# Very low rotary stage with an open centre

**Who needs it and why**
- Operators of wafer and optics inspection machines need a motor-driven turntable on top of an XY stage. Light or a probe passes through its centre.
- They run and repair the machines themselves. Damage at the cable end must be repairable on the machine, without taking off the table.

**Goals**
- Turns without end both ways, at up to 540 deg/s.
- Carries 10 kg centred; also withstands 100 N pressing down 85 mm off centre.
- Torque at the table: 0.9 N m continuous, 2.7 N m peak.
- Duty: a quarter turn in 0.5 s, every 3 s, with a 10 kg disc of 230 mm. Average power: 20 W.
- Measuring step 0.02 arcsec or finer; accuracy within 5 arcsec after calibration.

**Limits**
- Clear aperture 107 mm.
- Height at most 27 mm; footprint at most 260 x 300 mm, connectors included.
- Mass at most 4 kg.
- Clean room air, 15 to 30 °C, some dust, no liquids.
- A 100 N tug on a cable does no damage.

**Must fit**
- Below: a flat plate with M6 threads on a 25 mm grid. The stage can be turned a quarter on the same centre.
- Above: existing fixtures with M5 screws entering 5 to 7 mm: six on a 171 mm circle, six on 180 mm turned by 30 degrees, four on 176 x 98 mm. Two 5 mm dowels 156 mm apart. Window holders with six M3 on 125 mm.
- The machine's three-phase servo drive: 48 V, 1 V sine and cosine inputs, interpolation by 4,096. Its cables end in 9-way and 15-way Micro-D connectors to MIL-DTL-83513.

**Business**
- 150 a year. A premium product: performance comes before cost.
- We are a precision-motion firm with machining, grinding and clean assembly. Regular suppliers cover castings, mouldings, sheet metal, electronics, windings, coatings and bearings.

**Design reasoning**

**Where 27 mm of height goes**

Height decides this stage, so I start with what can't shrink. Fixture screws enter up to 7 mm. A blind M5 thread 7 deep needs 1.2 mm of drill run-out, and I want 2 mm of metal under it: 10.2 mm of table. The base needs a floor, say 2.8 mm. At the 27 mm limit that leaves 14 mm for the motor.

The duty sets the torque. A 10 kg disc of 230 mm has ½ × 10 × 0.115² = 0.066 kg m², and I allow 0.012 for the rotor. With 2.7 N m that accelerates at 34.6 rad/s², so a quarter turn takes 2√(1.57/34.6) = 0.43 s and peaks near 420 deg/s.

A worm drive would be small, but 0.01 mm of backlash at 90 mm radius is 23 arcsec, and its wear becomes the operator's repair bill. I drive the table directly.

A conventional ring motor, with its gap facing outward, loses on height. Two end turns of about 4 mm and 1 mm of clearance at each end leave 4 mm of active length in those 14 mm. A flat motor lays its conductors radially and gives 15 mm of magnet length at much the same radius. I take the flat motor. The stage comes out at 24 mm.

**The flat motor**

Twenty-four air-core coils, 2.5 mm thick, face 32 NdFeB magnets, also 2.5 mm thick. There are no teeth, so the table hardly cogs when scanning. Each coil has 68 turns, and eight in series make a phase. I estimate 0.45 T in the coils. Then 3 phases × 544 turns × 2 sides × 0.015 m × 0.0925 m × 0.45/√2 = 1.44 N m per ampere. The winding's spread and its shorter inner turns take about a tenth, leaving 1.3. Eight coils of 0.58 ohm make 4.6 ohm a phase, so 1 A costs 3 × 4.6 = 14 W.

Three rings of 0.5 mm electrical steel lie under the coils. Without them the moving field would reach the aluminium floor and brake the table. Half a pole's flux, 0.29 T × 9 mm × 15 mm, through 1.5 × 24.4 mm of steel gives about 1.1 T, or 1.2 T at a screw hole. Two sheets would run near 1.6 T, close to saturation. Above the magnets a 2.3 mm mild-steel yoke closes the circuit. A 1 mm aluminium comb spaces the magnets while they are bonded.

The coils hang under a 0.8 mm ring board that links them. It also carries three winding thermistors, and three Hall latches for commutation that aren't in the model yet. The board rests on a ledge of the base, which alone sets its height; a 0.15 mm bed of heat-conducting epoxy takes up the scatter below. Heat goes down through a 0.1 mm polyester film. At 14 W over roughly 0.008 m² of copper, that film costs about 1 K. The running gap is 0.8 mm nominal, and bond lines and tolerances may take it to 0.5.

**One bearing, and a hub that grows**

Two stacked bearings would resist tilt well, but the column through the bearing is already 24 mm: 0.5 clearance, 5 lower clamp, 8 bearing, 3 upper clamp lip, 0.5 clearance, 7 table. Another 8 mm makes 32. One preloaded crossed-roller ring, 130 x 146 x 8, takes thrust, side load and tilt.

The magnets pull down with about 320 N. Adding 100 N at 85.5 mm radius gives 8.6 N m, so the resultant of 420 N acts 20 mm off the axis, well inside the roller circle's 69 mm radius.

The aluminium hub outgrows the steel ring by about 130 mm × 11 µm/m = 1.4 µm a kelvin. A close fit would become a press fit and raise the drag. I turn the hub to suit each bearing with 0.05 mm of play, held within 0.01, which lasts for a rise of at least 28 K. Clamping holds the table sideways instead: 10 kN on the ring, at a friction of 0.15 on two faces, is 3 kN. Each clamp has eighteen M3 screws, driven from below. It is faced to its measured ring so that it lands there first, with 0.05 mm left at its flange for the screws to close.

**Reading the angle**

A magnetic scale with 1 mm pitch would have about 700 periods. Interpolated by 4,096, that is 0.45 arcsec, far too coarse. An optical ring of 222.8 mm with 35,000 lines gives 0.009 arcsec. One head reads it, so 1 µm of eccentricity shows as 1.9 arcsec. The ring therefore sits on a 15 degree taper, where its twelve screws can shift it by microns. A 3.4 mm hole in the base lets a driver reach each screw in turn while the table runs on its own bearing.

**Making 150 a year**

No large piece repays a casting tool at this volume. The base is milled from 6061-T6 plate and its bearing seat turned; the table is turned from the same alloy with hub and top in one piece. Clamps are turned, and the flat metal parts are laser-cut. The yoke is also ground, because its face sets the magnet gap. Base and table are anodised black, with seats and earth points masked.

The base has eight counterbored M6 holes on two crossed rectangles of 200 x 175. One rectangle, four screws, meets the grid at a time; the other serves after a quarter turn. The wall on the base stops 0.7 mm under the table's rim and forms a dust labyrinth without rubbing.

**The cable end**

No wire crosses the joint, so rotation is endless. Phase, sensor and head leads plug in inside a rear bay and end in the two Micro-D connectors. Their loops let the panel stand 20 mm off with everything connected. To change the head, the operator removes tab, panel and cover, two screws each, unplugs the leads, undoes the earth lug and two support screws, and slides it out. The table stays on. The new head's support butts against the end of its channel, which restores the 0.8 mm reading gap.

Outside cables are tied to a 1 mm tab of spring-hard 301. With 100 N on one tie, 17 mm behind its screw, a strip 15 mm wide less the screw hole sees about 840 MPa. Soft sheet would stay bent.

**Assembly against the magnets**

Laminations go in first, then the coil unit into its wet epoxy, the bearing and the upper clamp. The finished rotor is let down on a screw jack. Its pilot reaches the bearing 9 mm before home, and the scale comes level with the wall's top at 8 mm, so the rotor is guided before the scale can touch. The lower clamp follows. The table is centred with a dial gauge before this clamp is drawn tight, and the scale after. Head, wiring, panel, cover and tab come last.

**Check against the brief**

Release of the model that follows waits for the Hall latches, coils of the higher rating, the buyer's answers and the sums left open below, and for two trials: replacing the sockets, and stopping the table both with the machine's drive and with the relay.

- Height 24 mm against 27, footprint 232 x 264.5 mm with the stage's connectors against 260 x 300, aperture 107 mm as asked: met.
- Mass: the pieces add up to about 3 kg, and I allow 3.3 against 4; met on the estimate, to be weighed.
- Payload and off-centre load: met at the bearing. With the disc's weight too, 0.44 × 520 + 2 × 8.6/0.138 = 350 N is under 3% of its static rating. Table deflection is to be tested.
- Speed and endless rotation: met on paper. The line voltage induced at 540 deg/s is about 10 V peak; with 2.5 A flowing the drive needs √6 × (4.1 + 11.5) = 38 V of its 48 V.
- Continuous torque: missed by calculation at full speed with warm magnets. At full speed I allow 0.3 N m for bearing drag and 0.08 for iron loss, so 1 A leaves 0.92 N m. With magnets at 45 °C it leaves 0.88 against 0.9, and the rating needs about 1.02 A, above the coils' 1 A. Coils rated for that must be specified before release, then tested.
- Peak torque: 2.5 A leaves about 2.8 N m warm, a thin margin over 2.7 on an estimate; the field in the coils must be computed first, and the torque is to be tested.
- Quarter turn: 0.43 s against 0.5, met by calculation. Repeated every 3 s it needs at most 0.95 A rms and about 14 W, within 20 W. Continuous rated torque at full speed would draw about 27 W and lies outside this duty.
- Measuring step: 0.009 arcsec against 0.02, met with the stated drive. Accuracy of 5 arcsec: to be tested after calibration; the bearing's non-repeating runout must be had from its maker.
- Cable tug: the tab's 840 MPa is below the 965 or so at which full-hard 301 yields, but leaves out the hole's notch, which is still to be worked out. A pull straight on the 15-way connector would bring a bare panel of 5052-H32 to about its yield. I cut the panel from 7075-T6, which more than doubles the yield at the same thickness. That pull is still to be tested; the ties should take it first.
- Mounting, fixtures and connectors: met as drawn, with M6 holes on 200 x 175 mm, M5 threads 7 deep on 171, 180 and 176 x 98, dowels 156 apart, M3 on 125, and 9- and 15-way Micro-D.
- Dust, and running at 15 to 30 °C: to be tested.
- Repair at the cable end: met for head, panel connectors and leads; not yet shown for the two sockets soldered to the coil board, which is bonded in. With the cover off they lie open from above: the deepest joints, at the phase socket's back 112.7 mm behind the axis, are √(115² − 17²) − 112.7 = 1 mm inside the table's edge and 13 mm below it, where a slanted iron reaches. Soldering new ones on there, with the scale covered, must be tried.
- Cost: not costed.

I see three weaknesses, all still open. The coils are bonded in, so a burnt winding means a new base with its stator. The lower clamp turns 0.5 mm above the host plate, which must be flat and clean. The buyer must be asked to agree to both; no answer is in yet. There is no brake, so the table turns freely without power. A 10 kg disc at 540 deg/s then coasts for about 0.078 × 9.4 / 0.38 = 1.9 s, or longer if the drag is less than I allow, and can catch a hand. So the stop circuit first tells the drive to brake, and cuts the phases 0.5 s later: at 2.7 N m the table rests after 0.078 × 9.4 / 2.7 = 0.27 s. For a failed supply, a relay comes with the stage, to be fitted in the drive's cabinet. The 48 V holds it open; without them it shorts the phases. At full speed 4.1 V a phase on 4.6 ohm then drives 0.9 A, which brakes with 1.2 N m and about halves the coast. That can still catch a hand, so I must also ask him for a guard that stays locked until the table rests. Both ways of stopping are to be tested on the machine.

design.py (build123d, millimetres) builds the pieces and their assembly, and ends with product, the parts list, where each made piece names the folder of its shop programs. Its other words: bodies: what moves as one, the first standing still; joins: how the copies of a body hold; joints: a tree, each at 0 in the pose drawn; cables: drawn only; order: each copy with the way it comes from, and how far; show: about six seconds of the product at work; stands: false if it is held, hung or bolted down; mounted: what a wall, door or bench holds; carries: the load of its use; yearly: how many are made in a year; spec: the ratings, loads, sizes and flows of such a product; drives: what moves each axis; tools: tool points with their payload. Part 1 of 2:

FILE: design.py
"""Ultra-low-profile direct-drive rotary stage with a 107 mm clear aperture."""

from math import cos, hypot, radians, sin, sqrt, tan

from build123d import *


# ---- Outside; heights count from the mounting face
HEIGHT = 24
TABLE_R = 115
APERTURE_R = 53.5
LAND_Z = 23.2  # the lands beside the pad, and the recess round the bore
RIM_Z = 21.2
RECESS_R = 65.5
PAD_R, PAD_WAIST, PAD_HOLLOW_R, PAD_CORNER_R = 114, 100, 275, 25
BASE_SIDE, BASE_T, BASE_CORNER_R = 232, 15, 50
WALL_Z = 20.5
WALL_IN_R = 112.2
EDGE, LEAD_IN = 0.3, 0.5
CUT_PLAY = 0.3  # round each laser-cut edge

# ---- Standard faces
MOUNT_LONG, MOUNT_SHORT = 200, 175  # two crossed rectangles for a 25 mm breadboard grid
MOUNT_D, MOUNT_CBORE_D = 6.6, 11  # for ISO 4762 M6
MOUNT_CBORE_DEPTH = 7
LOAD_THREAD = 5
LOAD_DEPTH = 7  # blind, over a floor of 2 in the table itself: the work's screws enter 5 to 7
LOAD_R1, LOAD_R2, LOAD_COUNT = 85.5, 90, 6
LOAD_X, LOAD_Y = 88, 49
DOWEL_X, DOWEL_D = 78, 5  # H7, for ISO 2338 pins
DOWEL_DEPTH = 5  # blind
WINDOW_THREAD, WINDOW_R, WINDOW_COUNT = 3, 62.5, 6
WINDOW_DEPTH = 6

# ---- Crossed-roller bearing RA13008 and its clamps
BEARING_IN_R, BEARING_OUT_R, BEARING_T = 65, 73, 8
BEARING_Z = 5.5
BEARING_TOP = BEARING_Z + BEARING_T
HUB_PLAY = 0.05  # on the diameter at 20 C, turned to suit the measured bore within 0.01: the aluminium hub grows into it when warm
HUB_SEAT_R, BASE_SEAT_R = BEARING_IN_R - HUB_PLAY / 2, BEARING_OUT_R + 0.01  # the base's is H7; a press would add to the preload
SHOULDER_IN_R, SHOULDER_OUT_R = 66.75, 71  # the catalogue's abutments
PROUD = 1.5  # the outer ring stands so far out of its seat, as the pilot for its clamp
NIP = 0.05  # each clamp is faced to suit its measured ring: it lands on the ring, and its screws draw this gap shut
CLAMP_THREAD, CLAMP_SCREWS = 3, 18  # at 0.55 N m inside and 0.7 outside they press both rings alike, with 10 kN
INNER_SCREW_R, OUTER_SCREW_R = 61, 76
CLAMP_THREAD_DEPTH, CLAMP_CBORE_D, CLAMP_CBORE_DEPTH = 7, 6.2, 2
OUTER_LIP_T, INNER_CLAMP_Z, INNER_CLAMP_R = 3, 0.5, 70.4
PILOT_PLAY, RING_RELIEF = 0.05, 0.5
HUB_END_Z, HUB_LIP_R, HUB_FACE_Z = 1, 55.5, 4.5
HUB_PILOT_R, HUB_PILOT_LONG = BEARING_IN_R - 0.1, 2.5  # it enters the bearing before the scale comes down to the wall
BOSS_R, BOSS_Z = 79, BEARING_TOP - PROUD
GROOVE_R, GROOVE_Z = BOSS_R + 0.8, BEARING_TOP + OUTER_LIP_T + RING_RELIEF  # the outer clamp's room in the table
SCREW = 2.5  # the usual screw of the stage

# ---- Slotless axial-gap motor, three coils to four magnets
COILS, MAGNETS = 24, 32
FLOOR_Z, COIL_T, BOARD_T, MAGNET_T, YOKE_T = 2.8, 2.5, 0.8, 2.5, 2.3
FILM_T = 0.1  # self-adhesive polyester of class 130, with its adhesive
AIR_GAP = 0.8  # the bond lines of yoke and magnets come off it
BOND, COIL_BOND = 0.05, 0.1  # epoxy under each lamination, and between the coils and the board with its tracks
BED = 0.15  # wet epoxy under the coil unit takes up the stack's scatter, so that the board seats on its ledge alone
LAMINATIONS, LAMINATION_T = 3, 0.5  # they close the flux above the aluminium floor, at 1.2 T
IRON_TOP = FLOOR_Z + LAMINATIONS * (BOND + LAMINATION_T)
FILM_Z = IRON_TOP + BED
COIL_Z = FILM_Z + FILM_T
BOARD_Z = COIL_Z + COIL_T + COIL_BOND
BOARD_TOP = BOARD_Z + BOARD_T
MAGNET_Z = BOARD_TOP + FILM_T + AIR_GAP
YOKE_Z = MAGNET_Z + MAGNET_T
YOKE_SEAT_Z = YOKE_Z + YOKE_T
COIL_R, COIL_LONG, COIL_BAND, COIL_GAP = 92, 21, 5.5, 0.5
COIL_START = 112.5  # the first coil of phase U
WIRE_D, LEAD_R, LEAD_ANGLE, LEAD_HOLE_D, LEAD_PROUD = 0.4, 82.2, 6.65, 0.7, 0.2  # the leads rise beside the inner corners
POCKET_R = 104
IRON_SCREWS, IRON_SCREW_ROOM_D = 6, 5.5  # in every fourth coil's window, where their holes' cogging cancels
HALL_COILS, PTC_COILS = (19, 18, 17), (23, 22, 21)  # each in the windows of three neighbours, one of each phase
PTC_BODY, PTC_LEAD_D, PTC_LEAD_LONG, PTC_LEAD_PITCH = (2.2, 6, 2.2), 0.3, 3, 3
PTC_R = COIL_R + COIL_LONG / 2 - COIL_BAND  # the window's outer wall
BOARD_IN_R, BOARD_OUT_R = BOSS_R + 0.2, 111
BOARD_SCREW_R, BOARD_SCREWS, BOARD_HOLE_D = 107, 6, 2.7
UPPER_FILM_IN_R, UPPER_FILM_OUT_R = 83.5, 103.5  # clear of the coils' solder joints and of the board's screws
YOKE_IN_R, YOKE_OUT_R, COMB_T = GROOVE_R, 101.5, 1
YOKE_SCREW_R, YOKE_SCREWS, YOKE_THREAD_DEPTH = 82.5, 8, 5.5
YOKE_PIN_ANGLES = (45, 135)  # not opposite, so that the magnet ring fits one way only
MAGNET_R, MAGNET_LONG, MAGNET_GAP = 92.5, 15, 2
MAGNET_START = 180 / MAGNETS  # screws and pins lie between two magnets
PIN_D, PIN_LONG, PIN_DEPTH = 2.5, 6, 3  # ISO 2338
PIN_SEAT_D, PIN_HOLE_D = PIN_D - 0.02, PIN_D + 0.1

# ---- Encoder
SCALE_OUT_R, SCALE_Z, SCALE_T = 111.4, 12.5, 5  # 35,000 lines of 20 microns
SCALE_TOP = SCALE_Z + SCALE_T
SCALE_IN_R, SCALE_TAPER = 103.2, 15  # the ring sits on a taper without play; drawing one screw tighter shifts it by microns
STEP_Z = SCALE_TOP + 0.5  # the ring floats under the table's step
TAPER_TOP_R = SCALE_IN_R + (STEP_Z - YOKE_SEAT_Z) * tan(radians(SCALE_TAPER))
INDEX_ANGLE = 45  # a pin clocks the ring's index mark
ACCESS_D = 3.4  # a driver reaches each scale screw from below, at the head's place, while the table turns on its bearing
HEAD_W, HEAD_DEEP, HEAD_H, HEAD_GAP, HEAD_WINDOW_Z = 22, 7, 10, 0.8, 6
HEAD_Y = SCALE_OUT_R + HEAD_GAP  # the channel ends here, and its end wall sets the gap
HEAD_Z = SCALE_Z + SCALE_T / 2 - HEAD_WINDOW_Z
HEAD_THREAD, HEAD_SCREW_X, HEAD_CBORE_DEPTH = 2, 8, 2.2
HEAD_SOCKET, HEAD_SOCKET_Z = (8.6, 4, 1.75), 3  # JST SUR 8-way
CHANNEL_W = 24
SUPPORT_W, SUPPORT_LONG, SUPPORT_FOOT_T = CHANNEL_W - 0.1, 17, 3
SUPPORT_STOP_T, SUPPORT_STOP_H = 2, 1.5
SUPPORT_SCREW_X, SUPPORT_SCREW_Y = 7, 12.8

# ---- The twelve holes near the rim hold the scale
SCALE_THREAD, SCALE_SCREW_R, SCALE_SCREWS, SCALE_START = 3, 107, 12, 3.5

# ---- Rear tab
TAB_W, TAB_T, TAB_END_Y, TAB_CORNER_R = 70, 1, 148.5, 8
TAB_HOLE_X, TAB_HOLE_Y, TAB_HOLE_D = 30, 142, 5.5

# ---- Rear housing under the tab
HOUSING_END_Y, HOUSING_ROOT_R = 137, 6
BAY_W, BAY_Y, BAY_Z, BAY_CORNER_R = 56, 121.5, 4, 3.5
REAR_SCREW_X, COVER_SCREW_Y, TAB_SCREW_Y, REAR_THREAD_DEPTH = 31.5, 114.8, 125, 6
COVER_R, COVER_PLAY, COVER_RELIEF_R = 122.5, 0.2, 1.6
COVER_ROOM_W, COVER_ROOM_Y, COVER_ROOM_R, COVER_ROOF, COVER_CBORE_DEPTH = 28, 120.2, 2.5, 1.1, 2.8
TONGUE_X, TONGUE_W, TONGUE_END_Y = 20, 15, 121
SOCKET_Y, PHASE_MOUTH_Y, SENSOR_MOUTH_Y = 116, 120.2, 118.6
PANEL_T, PANEL_Z, PANEL_SCREW_Z = 2, 0.5, 7.5
CONNECTOR_X, CONNECTOR_Z = 16, 9
JACK_THREAD, JACK_PITCH, JACK_HOLE_D, JACK_HEX, JACK_STUD, JACK_NUT_T = 2.18, 0.454, 2.3, 3.2, 6.5, 1.6  # 2-56 UNC
MICRO_D_9, MICRO_D_15 = (19.9, 14.35, 10.2), (23.7, 18.16, 14)  # MIL-DTL-83513: flange, jackposts, body
MICRO_D_H, MICRO_D_BODY_H, MICRO_D_FLANGE_T, MICRO_D_BACK = 7.8, 6.8, 2.4, 4.5
CONTACT_PITCH, CONTACT_ROW = 1.27, 0.55
PHASE_SOCKET, SENSOR_SOCKET = (12, 7.5, 2), (9, 4.25, 2.95)  # Pico-Lock 2.0 4-way, JST SH 7-way
SOCKET_WALL, SOCKET_DEEP, PLUG_GRIP = 0.8, 3, 2.2
EARTH_X, EARTH_Y, LUG_T, LUG_LONG = -24.5, 130.5, 0.6, 7
SERVICE = 20  # the leads' loops let the panel stand this far behind its place

# ---- ISO metric threads: pitch, tap drill, clearance hole
PITCH = {2: 0.4, 2.5: 0.45, 3: 0.5, 5: 0.8}
TAP_DRILL = {2: 1.6, 2.5: 2.05, 3: 2.5, 5: 4.2}
CLEAR = {2: 2.4, 2.5: 2.9, 3: 3.4}
SINK_D, CBORE_D = 6.72, 5  # for an ISO 10642 M3 head and an ISO 4762 M2.5 head
RUN_OUT = {2.5: 1, 3: 1, 5: 1.2}  # drilled this much deeper than tapped
REAM_DRILL, REAM_RUN_OUT = {PIN_SEAT_D: 2.3, DOWEL_D: 4.8}, 0.5
BOTTOM = (Align.CENTER, Align.CENTER, Align.MIN)
TOP = (Align.CENTER, Align.CENTER, Align.MAX)


def polar(r, angle):
    return r * cos(radians(angle)), r * sin(radians(angle))


def angles(count, start=0):
    return [start + 360 * k / count for k in range(count)]


def bolt_circle(r, count, start=0):
    return [polar(r, a) for a in angles(count, start)]


def pair(x, y):
    return [(-x, y), (x, y)]


def corners(x, y):
    return [(x, y), (-x, y), (-x, -y), (x, -y)]


MOUNT_HOLES = corners(MOUNT_LONG / 2, MOUNT_SHORT / 2) + corners(MOUNT_SHORT / 2, MOUNT_LONG / 2)
LOAD_HOLES = bolt_circle(LOAD_R1, LOAD_COUNT) + bolt_circle(LOAD_R2, LOAD_COUNT, 180 / LOAD_COUNT) + corners(LOAD_X, LOAD_Y)
DOWEL_HOLES = pair(DOWEL_X, 0)
WINDOW_HOLES = bolt_circle(WINDOW_R, WINDOW_COUNT, 180 / WINDOW_COUNT)
SCALE_HOLES = bolt_circle(SCALE_SCREW_R, SCALE_SCREWS, SCALE_START)
INNER_HOLES = bolt_circle(INNER_SCREW_R, CLAMP_SCREWS)
OUTER_HOLES = bolt_circle(OUTER_SCREW_R, CLAMP_SCREWS, 180 / CLAMP_SCREWS)
YOKE_HOLES = bolt_circle(YOKE_SCREW_R, YOKE_SCREWS, 180 / YOKE_SCREWS)
YOKE_PINS = [polar(YOKE_SCREW_R, a) for a in YOKE_PIN_ANGLES]
INDEX_PIN = polar(SCALE_SCREW_R, INDEX_ANGLE)
ACCESS_HOLE = (0, SCALE_SCREW_R)
COIL_ANGLES = angles(COILS, COIL_START)
IRON_HOLES = bolt_circle(COIL_R, IRON_SCREWS, COIL_START)
BOARD_HOLES = bolt_circle(BOARD_SCREW_R, BOARD_SCREWS)
LEAD_HOLES = bolt_circle(LEAD_R, COILS, COIL_START - LEAD_ANGLE) + bolt_circle(LEAD_R, COILS, COIL_START + LEAD_ANGLE)
COVER_HOLES = pair(REAR_SCREW_X, COVER_SCREW_Y)
TAB_HOLES = pair(REAR_SCREW_X, TAB_SCREW_Y)
SUPPORT_HOLES = pair(SUPPORT_SCREW_X, HEAD_Y + SUPPORT_SCREW_Y)
BAY_HOLES = SUPPORT_HOLES + [(EARTH_X, EARTH_Y)]
CONNECTORS = [(-CONNECTOR_X, MICRO_D_9), (CONNECTOR_X, MICRO_D_15)]
JACK_XS = [x + side * shell[1] / 2 for x, shell in CONNECTORS for side in (-1, 1)]


def at(points, z):
    return Locations([(x, y, z) for x, y in points])


def under(points, z):
    """Places on a face that looks down."""
    return Locations([Location((x, y, z), (180, 0, 0)) for x, y in points])


def tapped_hole(d, depth):
    """A blind thread at each of the current places, with its run-out."""
    Cylinder(d / 2, depth, align=TOP, mode=Mode.SUBTRACT)
    Cylinder(TAP_DRILL[d] / 2, depth + RUN_OUT[d], align=TOP, mode=Mode.SUBTRACT)


def reamed_hole(d, depth):
    """A blind reamed hole at each of the current places, with its run-out."""
    Cylinder(d / 2, depth, align=TOP, mode=Mode.SUBTRACT)
    Cylinder(REAM_DRILL[d] / 2, depth + REAM_RUN_OUT, align=TOP, mode=Mode.SUBTRACT)


def turned(profile):
    """A half section (radius, height), ready to revolve about Z."""
    with BuildSketch(Plane.XZ) as section:
        with BuildLine():
            Polyline(profile, close=True)
        make_face()
    return section.sketch


def ring(inner, outer):
    with BuildSketch() as face:
        Circle(outer)
        Circle(inner, mode=Mode.SUBTRACT)
    return face.sketch


def sector(r, long, count, gap):
    """One of count trapezoids that lie round a circle of radius r with a gap between them."""
    half = lambda x: (r + x) * tan(radians(180 / count)) - gap / 2
    with BuildSketch() as face:
        Polygon(*[(x, side * half(x)) for x, side in ((-long / 2, -1), (long / 2, -1), (long / 2, 1), (-long / 2, 1))], align=None)
    return face.sketch


# ======== The fixed link


def base_outline():
    with BuildSketch() as outline:
        RectangleRounded(BASE_SIDE, BASE_SIDE, BASE_CORNER_R)
        Rectangle(TAB_W, HOUSING_END_Y, align=(Align.CENTER, Align.MIN))
        fillet([v for v in outline.vertices() if abs(abs(v.X) - TAB_W / 2) < 0.01 and v.Y < HOUSING_END_Y - 1], HOUSING_ROOT_R)
    return outline.sketch


def make_base():
    with BuildPart() as base:
        extrude(base_outline(), BASE_T)
        chamfer([e for e in base.edges().filter_by(Plane.XY) if e.center().Y < HOUSING_END_Y - 1], EDGE)
        with at([(0, 0)], BASE_T):
            Cylinder(TABLE_R, WALL_Z - BASE_T, align=BOTTOM)
        chamfer(base.edges().sort_by(Axis.Z)[-1], EDGE)
        # Bearing seat, coil pocket and the ledge for the coil board
        revolve(turned([
            (0, 0), (SHOULDER_OUT_R + EDGE, 0), (SHOULDER_OUT_R, EDGE), (SHOULDER_OUT_R, BEARING_Z), (BASE_SEAT_R, BEARING_Z),
            (BASE_SEAT_R, BOSS_Z - LEAD_IN), (BASE_SEAT_R + LEAD_IN, BOSS_Z), (BOSS_R - EDGE, BOSS_Z), (BOSS_R, BOSS_Z - EDGE),
            (BOSS_R, FLOOR_Z), (POCKET_R, FLOOR_Z), (POCKET_R, BOARD_Z), (WALL_IN_R, BOARD_Z),
            (WALL_IN_R, WALL_Z - LEAD_IN), (WALL_IN_R + LEAD_IN, WALL_Z), (0, WALL_Z)]), Axis.Z, mode=Mode.SUBTRACT)
        # Notch for the head cover and the board's tongues, the head's channel and the wiring bay
        with Locations((0, COIL_R, BOARD_Z)):
            Box(BAY_W, HOUSING_END_Y, WALL_Z, align=(Align.CENTER, Align.MIN, Align.MIN), mode=Mode.SUBTRACT)
        with BuildSketch(Plane.XY.offset(BAY_Z)):
            for width, y in ((CHANNEL_W, HEAD_Y), (BAY_W, BAY_Y)):
                with Locations((0, y)):
                    RectangleRounded(width, BAY_W, BAY_CORNER_R, align=(Align.CENTER, Align.MIN))
        extrude(amount=BASE_T, mode=Mode.SUBTRACT)
        with at(MOUNT_HOLES, BASE_T):
            CounterBoreHole(MOUNT_D / 2, MOUNT_CBORE_D / 2, MOUNT_CBORE_DEPTH)
        # Holes in the mounting face
        with under(OUTER_HOLES, 0):
            CounterBoreHole(CLEAR[CLAMP_THREAD] / 2, CLAMP_CBORE_D / 2, CLAMP_CBORE_DEPTH)
        with under([ACCESS_HOLE], 0):
            Hole(ACCESS_D / 2)
        with under(IRON_HOLES + BOARD_HOLES + BAY_HOLES, 0):
            Hole(SCREW / 2)
        with at(COVER_HOLES + TAB_HOLES, BASE_T):
            tapped_hole(SCREW, REAR_THREAD_DEPTH)
        with Locations([Location((x, y, PANEL_SCREW_Z), (-90, 0, 0)) for x, y in pair(REAR_SCREW_X, HOUSING_END_Y)]):
            tapped_hole(SCREW, REAR_THREAD_DEPTH)
    return base.part


OUTER_CLAMP_STEP, OUTER_PILOT_R = PROUD - NIP, BEARING_OUT_R + PILOT_PLAY
OUTER_CLAMP_T = OUTER_CLAMP_STEP + OUTER_LIP_T
OUTER_CLAMP_FACE = [  # from the flange inward: pilot, clamping shoulder
    (OUTER_PILOT_R + EDGE, 0), (OUTER_PILOT_R, EDGE), (OUTER_PILOT_R, OUTER_CLAMP_STEP), (SHOULDER_OUT_R, OUTER_CLAMP_STEP)]


def make_outer_clamp():  # its screws come up through the base
    with BuildPart() as clamp:
        revolve(turned(OUTER_CLAMP_FACE + [(SHOULDER_OUT_R, OUTER_CLAMP_T), (BOSS_R, OUTER_CLAMP_T), (BOSS_R, EDGE), (BOSS_R - EDGE, 0)]), Axis.Z)
        with at(OUTER_HOLES, OUTER_CLAMP_T):
            Hole(CLAMP_THREAD / 2)
    return clamp.part


def make_return_lamination():  # of varnished sheet; each is stacked one hole on, which evens out the rolling direction
    with BuildPart() as lamination:
        extrude(ring(BOSS_R + CUT_PLAY, POCKET_R - CUT_PLAY), LAMINATION_T)
        with at(IRON_HOLES, LAMINATION_T):
            Hole(CLEAR[SCREW] / 2)
    return lamination.part


def board_outline():
    with BuildSketch() as outline:
        Circle(BOARD_OUT_R)
        with Locations(pair(TONGUE_X, COIL_R)):
            Rectangle(TONGUE_W, TONGUE_END_Y - COIL_R, align=(Align.CENTER, Align.MIN))
        fillet([v for v in outline.vertices() if v.Y > COIL_R], 1)
        Circle(BOARD_IN_R, mode=Mode.SUBTRACT)
    return outline.sketch


def make_coil_board():
    with BuildPart() as board:
        extrude(board_outline(), BOARD_T)
        with at(BOARD_HOLES, BOARD_T):
            Hole(BOARD_HOLE_D / 2)
        with at([ACCESS_HOLE], BOARD_T):
            Hole(ACCESS_D / 2)
        with at(LEAD_HOLES, BOARD_T):
            Hole(LEAD_HOLE_D / 2)
    return board.part


def make_coil():
    with BuildPart() as coil:
        with BuildSketch() as winding:
            add(sector(COIL_R, COIL_LONG, COILS, COIL_GAP))
            fillet(winding.vertices(), COIL_BAND + 1)
            offset(amount=-COIL_BAND, mode=Mode.SUBTRACT)
        extrude(amount=COIL_T)
        for side in (-1, 1):  # start and finish of the winding
            x, y = polar(LEAD_R, side * LEAD_ANGLE)
            with Locations(Location((x - COIL_R, y, COIL_T - 1), -side * 40)):
                Box(2.5, WIRE_D, WIRE_D, align=(Align.MIN, Align.CENTER, Align.MIN))
                Cylinder(WIRE_D / 2 + 0.01, 1 + COIL_BOND + BOARD_T + LEAD_PROUD, align=BOTTOM)
    return coil.part


def make_thermistor():  # its back, at x = 0, lies on the winding, and its top on the board
    with BuildPart() as thermistor:
        Box(*PTC_BODY, align=(Align.MAX, Align.CENTER, Align.MAX))
        fillet(thermistor.edges().filter_by(Axis.Z), LEAD_IN)
        with Locations([Location((-PTC_BODY[0], side * PTC_LEAD_PITCH / 2, -PTC_LEAD_D / 2 - 0.02), (0, -90, 0)) for side in (-1, 1)]):
            Cylinder(PTC_LEAD_D / 2, PTC_LEAD_LONG, align=BOTTOM)
    return thermistor.part


def make_lower_insulator():
    with BuildPart() as film:
        extrude(ring(BOSS_R + CUT_PLAY, POCKET_R - CUT_PLAY), FILM_T)
        with at(IRON_HOLES, FILM_T):
            Hole(IRON_SCREW_ROOM_D / 2)
    return film.part


def make_upper_insulator():
    with BuildPart() as film:
        extrude(ring(UPPER_FILM_IN_R, UPPER_FILM_OUT_R), FILM_T)
    return film.part


SEAT_H = HEAD_Z - BAY_Z


def make_head_support():  # its nose butts against the channel's end wall
    front = (Align.CENTER, Align.MIN, Align.MIN)
    with BuildPart() as support:
        Box(SUPPORT_W, SUPPORT_LONG, SUPPORT_FOOT_T, align=front)
        Box(SUPPORT_W, HEAD_DEEP, SEAT_H, align=front)
        with Locations((0, HEAD_DEEP)):
            Box(SUPPORT_W, SUPPORT_STOP_T, SEAT_H + SUPPORT_STOP_H, align=front)
        chamfer(support.edges().filter_by(Axis.Z).group_by(Axis.Y)[0], BAY_CORNER_R)
        with at(pair(HEAD_SCREW_X, HEAD_DEEP / 2), SEAT_H):
            Hole(HEAD_THREAD / 2)
        with at(pair(SUPPORT_SCREW_X, SUPPORT_SCREW_Y), SUPPORT_FOOT_T):
            Hole(CLEAR[SCREW] / 2)
    return support.part


COVER_T = WALL_Z - BASE_T


def cover_arc():
    with BuildSketch() as arc:
        add(ring(WALL_IN_R, COVER_R))
        Rectangle(TAB_W, COVER_R + 1, align=(Align.CENTER, Align.MIN), mode=Mode.INTERSECT)
        fillet(arc.vertices(), LEAD_IN)
    return arc.sketch


def cover_outline():
    """A tongue that fills the notch, and two ears that butt against the outside of the wall."""
    half = BAY_W / 2 - COVER_PLAY
    with BuildSketch() as outline:
        add(cover_arc())
        with BuildSketch(mode=Mode.SUBTRACT):
            Circle(TABLE_R)
            Rectangle(2 * half, 2 * COVER_R, mode=Mode.SUBTRACT)
        chamfer([v for v in outline.vertices() if hypot(v.X, v.Y) < WALL_IN_R + 0.01], LEAD_IN)
        with Locations(pair(half + 1, sqrt(TABLE_R ** 2 - half ** 2) - 1)):  # room for the wall's corners
            Circle(COVER_RELIEF_R, mode=Mode.SUBTRACT)
    return outline.sketch


def make_head_cover():  # it closes the wall's notch over the readhead
    with BuildPart() as cover:
        extrude(cover_outline(), COVER_T)
        with BuildSketch():
            with Locations((0, COVER_ROOM_Y)):
                RectangleRounded(COVER_ROOM_W, COVER_ROOM_W, COVER_ROOM_R, align=(Align.CENTER, Align.MAX))
        extrude(amount=COVER_T - COVER_ROOF, mode=Mode.SUBTRACT)
        with at(COVER_HOLES, COVER_T):
            CounterBoreHole(CLEAR[SCREW] / 2, CBORE_D / 2, COVER_CBORE_DEPTH)
    return cover.part


def make_rear_tab():  # spring-hard, so that it springs back from a knock or a pull
    with BuildPart() as tab:
        with BuildSketch() as plate:
            Rectangle(TAB_W, TAB_END_Y, align=(Align.CENTER, Align.MIN))
            fillet(plate.vertices().group_by(Axis.Y)[-1], TAB_CORNER_R)
            Circle(COVER_R + CUT_PLAY, mode=Mode.SUBTRACT)
        extrude(amount=TAB_T)
        with at(pair(TAB_HOLE_X, TAB_HOLE_Y), TAB_T):  # for the ties that relieve the outside cables
            Hole(TAB_HOLE_D / 2)
        with at(TAB_HOLES, TAB_T):
            Hole(CLEAR[SCREW] / 2)
    return tab.part


def make_connector_panel():  # drawn flat, y being the height above the mounting face
    with BuildPart() as panel:
        with BuildSketch():
            with Locations((0, PANEL_Z)):
                RectangleRounded(TAB_W, BASE_T - PANEL_Z, LEAD_IN, align=(Align.CENTER, Align.MIN))
            for x, shell in CONNECTORS:
                with Locations((x, CONNECTOR_Z)):
                    RectangleRounded(shell[2] + CUT_PLAY, MICRO_D_BODY_H + 2 * CUT_PLAY, 1, mode=Mode.SUBTRACT)
        extrude(amount=PANEL_T)
        with at([(x, CONNECTOR_Z) for x in JACK_XS], PANEL_T):
            Hole(JACK_HOLE_D / 2)
        with at(pair(REAR_SCREW_X, PANEL_SCREW_Z), PANEL_T):
            Hole(CLEAR[SCREW] / 2)
    return panel.part


# ======== The turning link


def pad_outline():
    with BuildSketch() as pad:
        Circle(PAD_R)
        with PolarLocations(PAD_WAIST + PAD_HOLLOW_R, 4):
            Circle(PAD_HOLLOW_R, mode=Mode.SUBTRACT)
        fillet([v for v in pad.vertices() if hypot(v.X, v.Y) > PAD_R - 0.01], PAD_CORNER_R)
    return pad.sketch


HUB_PILOT_TOP = HUB_FACE_Z + HUB_PILOT_LONG
HUB_SEAT = [  # lead-in, pilot, bearing seat and shoulder
    (HUB_PILOT_R - LEAD_IN, HUB_FACE_Z), (HUB_PILOT_R, HUB_FACE_Z + LEAD_IN), (HUB_PILOT_R, HUB_PILOT_TOP),
    (HUB_SEAT_R, HUB_PILOT_TOP + LEAD_IN), (HUB_SEAT_R, BEARING_TOP), (SHOULDER_IN_R, BEARING_TOP)]
SCALE_SEAT = [(SCALE_IN_R, YOKE_SEAT_Z), (TAPER_TOP_R, STEP_Z)]
TABLE_UNDERSIDE = [  # from the bore outward: lip, hub, yoke seat, taper, step and rim
    (APERTURE_R + EDGE, HUB_END_Z), (HUB_LIP_R - EDGE, HUB_END_Z), (HUB_LIP_R, HUB_END_Z + EDGE), (HUB_LIP_R, HUB_FACE_Z),
    *HUB_SEAT, (SHOULDER_IN_R, YOKE_SEAT_Z), *SCALE_SEAT,
    (SCALE_OUT_R, STEP_Z), (SCALE_OUT_R, RIM_Z), (TABLE_R - EDGE, RIM_Z), (TABLE_R, RIM_Z + EDGE)]


def make_table():
    with BuildPart() as table:
        revolve(turned(TABLE_UNDERSIDE + [(TABLE_R, LAND_Z - EDGE), (TABLE_R - EDGE, LAND_Z), (APERTURE_R + EDGE, LAND_Z),
                                          (APERTURE_R, LAND_Z - EDGE), (APERTURE_R, HUB_END_Z + EDGE)]), Axis.Z)
        with BuildSketch(Plane.XY.offset(LAND_Z)):
            add(pad_outline())
            Circle(RECESS_R, mode=Mode.SUBTRACT)
        extrude(amount=HEIGHT - LAND_Z)
        with at(LOAD_HOLES, HEIGHT):
            tapped_hole(LOAD_THREAD, LOAD_DEPTH)
        with at(DOWEL_HOLES, HEIGHT):
            reamed_hole(DOWEL_D, DOWEL_DEPTH)
        with at(SCALE_HOLES, HEIGHT):
            Hole(SCALE_THREAD / 2)
        with at(WINDOW_HOLES, LAND_Z):
            tapped_hole(WINDOW_THREAD, WINDOW_DEPTH)
        # Groove over the outer clamp, and the holes for the inner clamp, the yoke and the pins
        with BuildSketch(Plane.XY.offset(GROOVE_Z)):
            add(ring(SHOULDER_IN_R, GROOVE_R))
        extrude(amount=YOKE_SEAT_Z - GROOVE_Z, mode=Mode.SUBTRACT)
        with under(INNER_HOLES, HUB_FACE_Z):
            tapped_hole(CLAMP_THREAD, CLAMP_THREAD_DEPTH)
        with under(YOKE_HOLES, YOKE_SEAT_Z):
            tapped_hole(SCREW, YOKE_THREAD_DEPTH)
        for points, z in ((YOKE_PINS, YOKE_SEAT_Z), ([INDEX_PIN], STEP_Z)):
            with under(points, z):
                reamed_hole(PIN_SEAT_D, PIN_DEPTH)
    return table.part


INNER_CLAMP_T, INNER_FLANGE_T = BEARING_Z - INNER_CLAMP_Z, HUB_FACE_Z - NIP - INNER_CLAMP_Z
INNER_CLAMP_IN_R, INNER_RIM_R = HUB_LIP_R + PILOT_PLAY, BEARING_IN_R + 0.2
INNER_CLAMP_INSIDE = [  # from the clamping rim inward: room for the hub's pilot, flange, bore
    (INNER_RIM_R, INNER_CLAMP_T), (INNER_RIM_R, INNER_FLANGE_T), (INNER_CLAMP_IN_R + LEAD_IN, INNER_FLANGE_T), (INNER_CLAMP_IN_R, INNER_FLANGE_T - LEAD_IN)]
INNER_CLAMP_OUTSIDE = [  # from the clamping rim outward: relief under the rollers, labyrinth
    (SHOULDER_IN_R, INNER_CLAMP_T), (SHOULDER_IN_R, INNER_CLAMP_T - RING_RELIEF), (INNER_CLAMP_R, INNER_CLAMP_T - RING_RELIEF)]


def make_inner_clamp():
    with BuildPart() as clamp:
        revolve(turned(INNER_CLAMP_INSIDE[::-1] + INNER_CLAMP_OUTSIDE + [(INNER_CLAMP_R, 0), (INNER_CLAMP_IN_R, 0)]), Axis.Z)
        with under(INNER_HOLES, 0):
            CounterSinkHole(CLEAR[CLAMP_THREAD] / 2, SINK_D / 2, counter_sink_angle=90)
    return clamp.part


def make_magnet_yoke():
    with BuildPart() as yoke:
        extrude(ring(YOKE_IN_R, YOKE_OUT_R), YOKE_T)
        with at(YOKE_HOLES, YOKE_T):
            Hole(CLEAR[SCREW] / 2)
        with at(YOKE_PINS, YOKE_T):
            Hole(PIN_HOLE_D / 2)
    return yoke.part


def make_magnet_comb():  # its teeth space the magnets; it is bonded flush with the yoke's bore and rim
    with BuildPart() as comb:
        with BuildSketch():
            add(ring(YOKE_IN_R, YOKE_OUT_R))
            with PolarLocations(MAGNET_R + 1, MAGNETS, MAGNET_START):
                add(sector(MAGNET_R + 1, MAGNET_LONG + 2 + 2 * CUT_PLAY, MAGNETS, MAGNET_GAP - 2 * CUT_PLAY), mode=Mode.SUBTRACT)
        extrude(amount=COMB_T)
        with at(YOKE_HOLES + YOKE_PINS, COMB_T):
            Hole(CLEAR[SCREW] / 2)
    return comb.part


def make_magnet():  # magnetised through its thickness; every other one is turned over
    with BuildPart() as magnet:
        extrude(sector(MAGNET_R, MAGNET_LONG, MAGNETS, MAGNET_GAP), MAGNET_T)
        fillet(magnet.edges().filter_by(Axis.Z), LEAD_IN)
    return magnet.part


# ======== Bought units

RACE_R = (BEARING_IN_R + BEARING_OUT_R) / 2
ROLLER = 2.8  # half the diagonal of a roller


def bearing_ring(seat, way, rollers):
    """A ring from its seat to the gap, with the V raceway or, on the inner ring, the row of rollers in it."""
    gap, mid = RACE_R - way * 0.4, BEARING_T / 2
    race = [(gap, mid - ROLLER + 0.4), (RACE_R - way * ROLLER, mid), (gap, mid + ROLLER - 0.4)]
    if rollers:
        race[1:2] = [(RACE_R, mid - ROLLER + 0.01), (RACE_R + ROLLER - 0.01, mid), (RACE_R, mid + ROLLER - 0.01)]
    with BuildPart() as part:
        revolve(turned([(seat, LEAD_IN), (seat + way * LEAD_IN, 0), (gap, 0), *race, (gap, BEARING_T),
                        (seat + way * LEAD_IN, BEARING_T), (seat, BEARING_T - LEAD_IN)]), Axis.Z)
    return part.part


def make_bearing_inner_ring():
    return bearing_ring(BEARING_IN_R, 1, True)


def make_bearing_outer_ring():
    return bearing_ring(BEARING_OUT_R, -1, False)


def make_scale_ring():
    rise = SCALE_TOP - YOKE_SEAT_Z
    with BuildPart() as scale_ring:
        revolve(turned([(SCALE_IN_R, 0), (SCALE_OUT_R - EDGE, 0), (SCALE_OUT_R, EDGE), (SCALE_OUT_R, SCALE_T),
                        (SCALE_IN_R + rise * tan(radians(SCALE_TAPER)), SCALE_T), (SCALE_IN_R, SCALE_T - rise)]), Axis.Z)
        with at(SCALE_HOLES, SCALE_T):
            Hole(CLEAR[SCALE_THREAD] / 2)
        with at([INDEX_PIN], SCALE_T):
            Hole(CLEAR[PIN_D] / 2)
    return scale_ring.part


def make_readhead():
    with BuildPart() as head:
        Box(HEAD_W, HEAD_DEEP, HEAD_H, align=(Align.CENTER, Align.MIN, Align.MIN))
        chamfer(head.edges().filter_by(Axis.Z), LEAD_IN)
        with Locations((0, 0, HEAD_WINDOW_Z)):  # optical window
            Box(9, 0.6, 4, mode=Mode.SUBTRACT)
        with at(pair(HEAD_SCREW_X, HEAD_DEEP / 2), HEAD_H):
            CounterBoreHole(CLEAR[HEAD_THREAD] / 2, 2.1, HEAD_CBORE_DEPTH)
        extrude(Pos(0, HEAD_DEEP, HEAD_SOCKET_Z) * plug_nose(HEAD_SOCKET, 0.02), HEAD_SOCKET[2] / 2 - 0.3, both=True, mode=Mode.SUBTRACT)
    return head.part


def plug_nose(size, grow):
    """The plug's nose with its two latch barbs, from the socket's mouth at y = 0."""
    half, barb = size[0] / 2 - SOCKET_WALL + grow, 0.35
    side = [(half, 0), (half, -1.2 + grow), (half + barb, -1.2 + grow), (half, -2.6), (half, -SOCKET_DEEP)]
    with BuildSketch(Plane.XY.offset(size[2] / 2)) as nose:
        Polygon(*[(-x, y) for x, y in side], *side[::-1], align=None)
    return nose.sketch


def board_socket(size):
    with BuildPart() as socket:
        Box(*size, align=(Align.CENTER, Align.MAX, Align.MIN))
        extrude(plug_nose(size, 0.02), size[2] / 2 - 0.3, both=True, mode=Mode.SUBTRACT)
    return socket.part


def lead_plug(size):
    with BuildPart() as plug:
        Box(size[0] - 1, PLUG_GRIP, size[2], align=(Align.CENTER, Align.MIN, Align.MIN))
        extrude(plug_nose(size, 0), size[2] / 2 - 0.32, both=True)
    return plug.part


def make_phase_socket():
    return board_socket(PHASE_SOCKET)


def make_phase_plug():
    return lead_plug(PHASE_SOCKET)


def make_sensor_socket():
    return board_socket(SENSOR_SOCKET)


def make_sensor_plug():
    return lead_plug(SENSOR_SOCKET)


def make_head_plug():
    return lead_plug(HEAD_SOCKET)


def micro_d(shell, ways):
    """Flange on z = 0, the D shell in front of it, and behind it the potted body that the wires leave."""
    flange, posts, body = shell
    with BuildPart() as connector:
        with BuildSketch():
            RectangleRounded(flange, MICRO_D_H, 1)
            with Locations(pair(posts / 2, 0)):
                Circle(JACK_HOLE_D / 2, mode=Mode.SUBTRACT)
        extrude(amount=MICRO_D_FLANGE_T)
        with BuildSketch(Plane.XY.offset(MICRO_D_FLANGE_T)) as mouth:
            Trapezoid(body - 1, 4.7, 80, rotation=180)
            fillet(mouth.vertices(), 1.5)
            offset(amount=-0.4, mode=Mode.SUBTRACT)
        extrude(amount=4.6)
        with BuildSketch():
            RectangleRounded(body, MICRO_D_BODY_H, 1)
        extrude(amount=-MICRO_D_BACK)
        contacts = [((k - (ways - 1) / 2) * CONTACT_PITCH / 2, CONTACT_ROW * (-1) ** k) for k in range(ways)]
        with at(contacts, MICRO_D_FLANGE_T):
            Cylinder(0.3, 3.5, align=BOTTOM)
    return connector.part


def make_motor_connector():
    return micro_d(MICRO_D_9, 9)


def make_feedback_connector():
    return micro_d(MICRO_D_15, 15)


def jack_hexagon():
    with BuildSketch() as hexagon:
        RegularPolygon(JACK_HEX / 2, 6, major_radius=False, rotation=30)
        Circle(JACK_THREAD / 2, mode=Mode.SUBTRACT)
    return hexagon.sketch


def make_jackpost_nut():
    with BuildPart() as nut:
        extrude(jack_hexagon(), JACK_NUT_T)
    return nut.part


def make_jackpost():
    with BuildPart() as post:
        extrude(jack_hexagon(), 4.6)
        Cylinder(JACK_THREAD / 2 + 0.1, 1, align=BOTTOM)
        Cylinder(JACK_THREAD / 2, JACK_STUD, align=TOP)
    return post.part


def make_earth_lug():
    with BuildPart() as lug:
        Cylinder(2.75, LUG_T, align=BOTTOM)
        Box(LUG_LONG, 2, LUG_T, align=(Align.MIN, Align.CENTER, Align.MIN))
        with Locations(Location((LUG_LONG, 0, 1.2), (0, 90, 0))):  # crimp barrel
            Cylinder(1.1, 3.5, align=TOP)
        with Locations((0, 0, LUG_T)):
            Hole(1.35)
    return lug.part


def socket_screw(d, length, head, key, top):
    """A screw from its head's half section; key is the hexagon socket's size, top the head's height."""
    with BuildPart() as screw:
        revolve(turned([(0, -length), (d / 2 - 0.25, -length), (d / 2, 0.25 - length), *head, (0, top)]), Axis.Z)
        with BuildSketch(Plane.XY.offset(top)):
            RegularPolygon(key / 2, 6, major_radius=False)
        extrude(amount=-0.44 * d, mode=Mode.SUBTRACT)
    return screw.part


def make_cap_screw(d, length):  # ISO 4762
    r, key = {2: (1.9, 1.5), 2.5: (2.25, 2), 3: (2.75, 2.5)}[d]
    return socket_screw(d, length, [(d / 2, 0), (r, 0), (r, 0.9 * d), (r - 0.08 * d, d)], key, d)


def make_countersunk_screw(length):  # ISO 10642 M3
    return socket_screw(CLAMP_THREAD, length, [(CLAMP_THREAD / 2, (CLAMP_THREAD - SINK_D) / 2), (SINK_D / 2, 0)], 2, 0)


def make_button_screw(d, length):  # ISO 7380
    r, top, key = {2.5: (2.35, 1.4, 1.5), 3: (2.85, 1.65, 2)}[d]
    return socket_screw(d, length, [(d / 2, 0), (r, 0), (r, 0.15 * top), (0.91 * r, 0.4 * top), (0.7 * r, 0.75 * top), (0.42 * r, top)], key, top)


def make_pin():  # ISO 2338
    with BuildPart() as pin:
        Cylinder(PIN_D / 2, PIN_LONG, align=BOTTOM)
        chamfer(pin.edges().filter_by(GeomType.CIRCLE), PIN_D / 10)
    return pin.part


# ======== Places

DOWN, REARWARD = (180, 0, 0), (-90, 0, 0)
PANEL_FACE_Y = HOUSING_END_Y + PANEL_T
WIRES_Y = PANEL_FACE_Y - MICRO_D_BACK
PHASE_MOUTH = (-TONGUE_X, PHASE_MOUTH_Y, BOARD_TOP)
SENSOR_MOUTH = (TONGUE_X, SENSOR_MOUTH_Y, BOARD_TOP)
HEAD_MOUTH = (0, HEAD_Y + HEAD_DEEP, HEAD_Z + HEAD_SOCKET_Z)


def radial(r, count, start, z):
    return [Location((*polar(r, a), z), a) for a in angles(count, start)]

if __name__ == "__main__":
    lamination, coil, thermistor, magnet, pin = make_return_lamination(), make_coil(), make_thermistor(), make_magnet(), make_pin()
    jackpost, jackpost_nut = make_jackpost(), make_jackpost_nut()
    inner_screw, outer_screw, scale_screw = make_countersunk_screw(10), make_button_screw(CLAMP_THREAD, 14), make_button_screw(SCALE_THREAD, 10)
    screw_6, head_screw = make_cap_screw(SCREW, 6), make_cap_screw(HEAD_THREAD, 12)
    yoke_screw, panel_screw, short_screw = make_button_screw(SCREW, 8), make_button_screw(SCREW, 6), make_button_screw(SCREW, 4)
    assembly = Compound(children=[
        Location((0, 0, 0)) * make_base(),  # Base-1
        Location((0, 0, 0)) * make_table(),  # Table-1
        Location((0, 0, BEARING_Z)) * make_bearing_outer_ring(),  # Bearing outer ring-1
        Location((0, 0, BEARING_Z)) * make_bearing_inner_ring(),  # Bearing inner ring-1
        Location((0, 0, BOSS_Z + NIP)) * make_outer_clamp(),  # Outer clamp-1
        *[Location((x, y, CLAMP_CBORE_DEPTH), DOWN) * outer_screw for x, y in OUTER_HOLES],  # Outer clamp screw
        Location((0, 0, INNER_CLAMP_Z)) * make_inner_clamp(),  # Inner clamp-1
        *[Location((x, y, INNER_CLAMP_Z), DOWN) * inner_screw for x, y in INNER_HOLES],  # Inner clamp screw
        *[Location((0, 0, FLOOR_Z + BOND + k * (BOND + LAMINATION_T)), k * 360 / IRON_SCREWS) * lamination for k in range(LAMINATIONS)],  # Return lamination
        *[Location((x, y, IRON_TOP)) * short_screw for x, y in IRON_HOLES],  # Lamination screw
        Location((0, 0, FILM_Z)) * make_lower_insulator(),  # Lower insulator-1
        *[place * coil for place in radial(COIL_R, COILS, COIL_START, COIL_Z)],  # Coil
        *[radial(PTC_R, COILS, COIL_START, BOARD_Z)[k] * thermistor for k in PTC_COILS],  # Thermistor
        Location((0, 0, BOARD_Z)) * make_coil_board(),  # Coil board-1
        *[Location((x, y, BOARD_TOP)) * panel_screw for x, y in BOARD_HOLES],  # Coil screw
        Location((0, 0, BOARD_TOP)) * make_upper_insulator(),  # Upper insulator-1
        Location((0, 0, YOKE_Z)) * make_magnet_yoke(),  # Magnet yoke-1
        *[Location((x, y, YOKE_SEAT_Z + PIN_DEPTH - PIN_LONG)) * pin for x, y in YOKE_PINS],  # Yoke pin
        *[Location((x, y, YOKE_Z - COMB_T), DOWN) * yoke_screw for x, y in YOKE_HOLES],  # Yoke screw
        Location((0, 0, YOKE_Z - COMB_T)) * make_magnet_comb(),  # Magnet comb-1
        *[place * magnet for place in radial(MAGNET_R, MAGNETS, MAGNET_START, MAGNET_Z)],  # Magnet
        Location((*INDEX_PIN, STEP_Z + PIN_DEPTH - PIN_LONG)) * pin,  # Index pin-1
        Location((0, 0, SCALE_Z)) * make_scale_ring(),  # Scale ring-1
        *[Location((x, y, SCALE_Z), DOWN) * scale_screw for x, y in SCALE_HOLES],  # Scale screw
        Location((0, HEAD_Y, BAY_Z)) * make_head_support(),  # Head support-1
        *[Location((x, y, BAY_Z + SUPPORT_FOOT_T)) * screw_6 for x, y in SUPPORT_HOLES],  # Support screw
        Location((0, HEAD_Y, HEAD_Z)) * make_readhead(),  # Readhead-1
        *[Location((x, y, HEAD_Z + HEAD_H - HEAD_CBORE_DEPTH)) * head_screw for x, y in pair(HEAD_SCREW_X, HEAD_Y + HEAD_DEEP / 2)],  # Head screw
        Location(HEAD_MOUTH) * make_head_plug(),  # Head plug-1
        Location(PHASE_MOUTH) * make_phase_socket(),  # Phase socket-1
        Location(PHASE_MOUTH) * make_phase_plug(),  # Phase plug-1
        Location(SENSOR_MOUTH) * make_sensor_socket(),  # Sensor socket-1
        Location(SENSOR_MOUTH) * make_sensor_plug(),  # Sensor plug-1
        Location((EARTH_X, EARTH_Y, BAY_Z)) * make_earth_lug(),  # Earth lug-1
        Location((EARTH_X, EARTH_Y, BAY_Z + LUG_T)) * short_screw,  # Earth screw-1
        Location((0, PANEL_FACE_Y, 0), (90, 0, 0)) * make_connector_panel(),  # Connector panel-1
        *[Location((x, y, PANEL_SCREW_Z), REARWARD) * panel_screw for x, y in pair(REAR_SCREW_X, PANEL_FACE_Y)],  # Panel screw
        Location((-CONNECTOR_X, PANEL_FACE_Y, CONNECTOR_Z), (-90, 0, 180)) * make_motor_connector(),  # Motor connector-1
        Location((CONNECTOR_X, PANEL_FACE_Y, CONNECTOR_Z), (-90, 0, 180)) * make_feedback_connector(),  # Feedback connector-1
        *[Location((x, PANEL_FACE_Y + MICRO_D_FLANGE_T, CONNECTOR_Z), REARWARD) * jackpost for x in JACK_XS],  # Jackpost
        *[Location((x, HOUSING_END_Y - JACK_NUT_T, CONNECTOR_Z), REARWARD) * jackpost_nut for x in JACK_XS],  # Jackpost nut
        Location((0, 0, BASE_T)) * make_head_cover(),  # Head cover-1
        *[Location((x, y, WALL_Z - COVER_CBORE_DEPTH)) * screw_6 for x, y in COVER_HOLES],  # Cover screw
        Location((0, 0, BASE_T)) * make_rear_tab(),  # Rear tab-1
        *[Location((x, y, BASE_T + TAB_T)) * panel_screw for x, y in TAB_HOLES],  # Tab screw
    ])


def copies(name, count):
    return [f"{name}-{k + 1}" for k in range(count)]


def put(what, way, travel=30):
    return {"put": what if isinstance(what, list) else [what], "from": way, "travel": travel}


ABOVE, BELOW, BEHIND, AHEAD, LEFT, RIGHT = [0, 0, 1], [0, 0, -1], [0, 1, 0], [0, -1, 0], [-1, 0, 0], [1, 0, 0]


def wire(d, finish, *way):
    return {"d": d, "finish": finish, "through": [["base", list(point), heading] for point, heading in way]}


def u_turn(x, way, out, back):
    """The crown of a half circle beyond x, between two runs across the bay, each given as (y, z)."""
    dy, dz = back[0] - out[0], back[1] - out[1]
    span = hypot(dy, dz)
    return (x + way * span / 2, out[0] + dy / 2, out[1] + dz / 2), [0, dy / span, dz / span]


def service_loop(d, finish, start, end, turn_x, z_out, z_back, bend):
    """A lead that leaves its plug rearward, runs across the bay to turn_x, doubles back, and turns into its connector."""
    way = 1 if turn_x > start[0] else -1
    out, back = (start[1] + bend, z_out), (end[1] - bend, z_back)
    return wire(d, finish, (start, BEHIND), ((start[0] + way * bend, *out), [way, 0, 0]), ((turn_x, *out), [way, 0, 0]), u_turn(turn_x, way, out, back),
                ((turn_x, *back), [-way, 0, 0]), ((end[0] + way * bend, *back), [-way, 0, 0]), (end, BEHIND))


def contact(connector_x, place, row):
    return connector_x + place * CONTACT_PITCH, WIRES_Y, CONNECTOR_Z + row * CONTACT_ROW


def phase_wire(k, finish):
    """AWG 26; the three loops lie one above the other."""
    start = (-TONGUE_X + 3 - 2 * k, PHASE_MOUTH_Y + PLUG_GRIP, BOARD_TOP + 1)
    return service_loop(0.8, finish, start, contact(-CONNECTOR_X, 1 - k, 1), -4, 10.1 + 0.9 * k, 9.6 + 0.9 * k, 3 + 0.3 * k)


def earth_wire():
    """AWG 26; its loop lies behind the head's support."""
    end, bend, turn_x = contact(-CONNECTOR_X, 1.5, -1), 3, -2
    out, back = (EARTH_Y - 0.5, BAY_Z + 0.6), (WIRES_Y - 1, end[2] + 0.1)
    return wire(0.8, "green plastic", ((EARTH_X + LUG_LONG, EARTH_Y, BAY_Z + 1.2), RIGHT), ((turn_x, *out), RIGHT), u_turn(turn_x, 1, out, back),
                ((turn_x, *back), LEFT), ((end[0] + bend, WIRES_Y - bend, end[2]), LEFT), (end, BEHIND))


ALUMINIUM, SHEET, BLACK = "aluminium 6061-T6", "aluminium 5052-H32", "#2b2a2e anodised aluminium"
SPRING_SHEET, IRON = "stainless spring steel 301", "electrical steel M400-50A"
A4 = {"material": "stainless steel 316", "finish": "stainless steel"}
BEARING = "crossed roller bearing RA13008, 130 x 146 x 8, preloaded, greased for life"
STACK = ["Base-1", *copies("Return lamination", LAMINATIONS), "Lower insulator-1"]
THERMISTORS, PINS = copies("Thermistor", len(PTC_COILS)), [*copies("Yoke pin", 2), "Index pin-1"]

product = {
    "name": "Ultra-low-profile direct-drive rotary stage",
    "yearly": 150,
    "pieces": {
        "Base": {"folder": "base", "material": ALUMINIUM, "finish": BLACK},
        "Table": {"folder": "table", "material": ALUMINIUM, "finish": BLACK},
        "Outer clamp": {"folder": "outer_clamp", "material": ALUMINIUM, "finish": BLACK},
        "Inner clamp": {"folder": "inner_clamp", "material": ALUMINIUM, "finish": BLACK},
        "Magnet yoke": {"folder": "magnet_yoke", "material": "mild steel S235", "finish": "nickel"},
        "Magnet comb": {"folder": "magnet_comb", "material": SHEET, "finish": "aluminium"},
        "Return lamination": {"folder": "return_lamination", "material": IRON, "finish": "steel"},
        "Coil board": {"folder": "coil_board", "material": "FR4", "finish": "green plastic"},
        "Lower insulator": {"folder": "lower_insulator", "material": "PET", "finish": "white plastic"},
        "Upper insulator": {"folder": "upper_insulator", "material": "PET", "finish": "clear"},
        "Head support": {"folder": "head_support", "material": ALUMINIUM, "finish": "aluminium"},
        "Head cover": {"folder": "head_cover", "material": ALUMINIUM, "finish": BLACK},
        "Connector panel": {"folder": "connector_panel", "material": "aluminium 7075-T6", "finish": BLACK},  # a pull on a connector would bend softer sheet
        "Rear tab": {"folder": "rear_tab", "material": SPRING_SHEET, "finish": "blackened steel"},
        "Bearing outer ring": {"bought": BEARING, "material": "bearing steel 100Cr6", "finish": "steel", "grams": 90},
        "Bearing inner ring": {"bought": BEARING, "material": "bearing steel 100Cr6", "finish": "steel", "grams": 90},
        "Coil": {"bought": "self-bonded air-core motor coil, 68 turns of 0.4 mm, 0.58 ohm, 1 A, class 155", "material": "copper", "finish": "copper", "grams": 4.8},
        "Thermistor": {"bought": "epoxy-coated winding PTC thermistor to DIN 44081, 110 C", "material": "epoxy", "finish": "brown plastic", "grams": 0.1},
        "Magnet": {"bought": "NdFeB N48H segment magnet 15 x 16 x 2.5, nickel-plated", "material": "NdFeB", "finish": "nickel", "grams": 4.6},
        "Scale ring": {"bought": "optical encoder scale ring 222.8 x 206.4 x 5, 15 degree taper mount, 35,000 lines and index",
                       "material": "stainless steel 304", "finish": "stainless steel", "grams": 205},
        "Readhead": {"bought": "optical encoder readhead 5 V 0.5 W, 20 um, 1 Vpp, with 8-way socket", "material": "aluminium", "finish": "dark grey paint", "grams": 4},
        "Head plug": {"bought": "JST 08SUR-32S plug, 8-way, 0.5 A", "material": "PA6", "finish": "white plastic", "grams": 0.1},
        "Phase socket": {"bought": "Molex Pico-Lock 205338 header, 4-way, 6.5 A", "material": "PA6", "finish": "black plastic", "grams": 0.3},
        "Phase plug": {"bought": "Molex Pico-Lock 205341 plug, 4-way, 6.5 A", "material": "PA6", "finish": "black plastic", "grams": 0.2},
        "Sensor socket": {"bought": "JST SM07B-SRSS-TB header, 7-way, 1 A", "material": "PA6", "finish": "white plastic", "grams": 0.2},
        "Sensor plug": {"bought": "JST SHR-07V plug, 7-way, 1 A", "material": "PA6", "finish": "white plastic", "grams": 0.1},
        "Motor connector": {"bought": "Micro-D connector, 9-way, 3 A a contact, pre-wired", "material": "aluminium", "finish": "nickel", "grams": 2},
        "Feedback connector": {"bought": "Micro-D connector, 15-way, 3 A a contact, pre-wired", "material": "aluminium", "finish": "nickel", "grams": 2.7},
        "Jackpost": {"bought": "Micro-D jackpost 2-56 UNC", "material": "stainless steel 303", "finish": "stainless steel", "grams": 0.3,
                     "threads": [{"male": True, "d": JACK_THREAD, "pitch": JACK_PITCH, "from": [0, 0, 0], "to": [0, 0, -JACK_STUD]}]},
        "Jackpost nut": {"bought": "small-pattern hexagon nut 2-56 UNC", "material": "stainless steel 303", "finish": "stainless steel",
                         "threads": [{"male": False, "d": JACK_THREAD, "pitch": JACK_PITCH, "from": [0, 0, 0], "to": [0, 0, JACK_NUT_T]}]},
        "Earth lug": {"bought": "crimp ring terminal M2.5", "material": "copper", "finish": "tin", "grams": 0.2},
        "Yoke pin": {"bought": "ISO2338 2.5x6"},
        "Index pin": {"bought": "ISO2338 2.5x6"},
        # Every screw and nut but the earth screw is set with medium threadlocker; those that the magnets pass are of A4
        "Outer clamp screw": {"bought": "ISO7380 M3x14", **A4},
        "Inner clamp screw": {"bought": "ISO10642 M3x10"},
        "Yoke screw": {"bought": "ISO7380 M2.5x8"},
        "Lamination screw": {"bought": "ISO7380 M2.5x4", **A4},
        "Coil screw": {"bought": "ISO7380 M2.5x6", **A4},
        "Scale screw": {"bought": "ISO7380 M3x10", "finish": "blackened steel"},
        "Head screw": {"bought": "ISO4762 M2x12"},
        "Support screw": {"bought": "ISO4762 M2.5x6"},
        "Cover screw": {"bought": "ISO4762 M2.5x6", "finish": "blackened steel"},
        "Earth screw": {"bought": "ISO7380 M2.5x4"},  # its seat is masked and stays bare, as do the faces between connectors, panel and base
        "Panel screw": {"bought": "ISO7380 M2.5x6", "finish": "blackened steel"},
        "Tab screw": {"bought": "ISO7380 M2.5x6", "finish": "blackened steel"},
    },
    "bodies": {
        "base": ["Base-1"],
        "table": ["Table-1", "Bearing inner ring-1", "Inner clamp-1", "Magnet yoke-1", "Magnet comb-1", "Scale ring-1", "Index pin-1", *copies("Yoke pin", 2),
                  *copies("Magnet", MAGNETS), *copies("Inner clamp screw", CLAMP_SCREWS), *copies("Yoke screw", YOKE_SCREWS), *copies("Scale screw", SCALE_SCREWS)],
    },
    "joins": [
        # Heat-conducting epoxy leads the coils' heat through film and laminations into the floor; it cures with the screws tight
        *[[upper, lower, "glue"] for lower, upper in zip(STACK, STACK[1:])],
        *[[name, "Lower insulator-1", "glue"] for name in copies("Coil", COILS)],
        *[[name, "Coil board-1", "glue"] for name in copies("Coil", COILS)],
        *[[name, "Coil board-1", "solder"] for name in copies("Coil", COILS) + THERMISTORS],
        *[[name, f"Coil-{k + 1}", "glue"] for name, k in zip(THERMISTORS, PTC_COILS)],
        ["Upper insulator-1", "Coil board-1", "glue"],
        *[[name, "Magnet yoke-1", "glue"] for name in copies("Magnet", MAGNETS) + ["Magnet comb-1"]],
        ["Magnet yoke-1", "Table-1", "glue"],
        *[[name, "Table-1", "press"] for name in PINS],
        ["Phase socket-1", "Coil board-1", "solder"],
        ["Sensor socket-1", "Coil board-1", "solder"],
        ["Phase plug-1", "Phase socket-1", "snap"],
        ["Sensor plug-1", "Sensor socket-1", "snap"],
        ["Head plug-1", "Readhead-1", "snap"],
    ],
    "joints": [{"name": "theta", "type": "hinge", "on": "base", "moves": "table", "at": [0, 0, BEARING_Z + BEARING_T / 2], "axis": [0, 0, 1]}],
    # 1.3 N m for each ampere rms: 1 A (14 W in the coils) rated, 2.5 A peak. The ratings hold at full speed: they leave 0.3 N m
    # for the bearing's drag and 0.08 N m for the laminations' losses. The magnets' pull, 320 N, is 1% of the bearing's static rating.
    "drives": [{"joint": "theta", "by": ["Coil board-1", "Magnet yoke-1"], "rated": 0.9, "peak": 2.7, "speed": 540, "brake": False}],
    "tools": [{"on": "Table-1", "at": [0, 0, HEIGHT], "payload_kg": 10}],
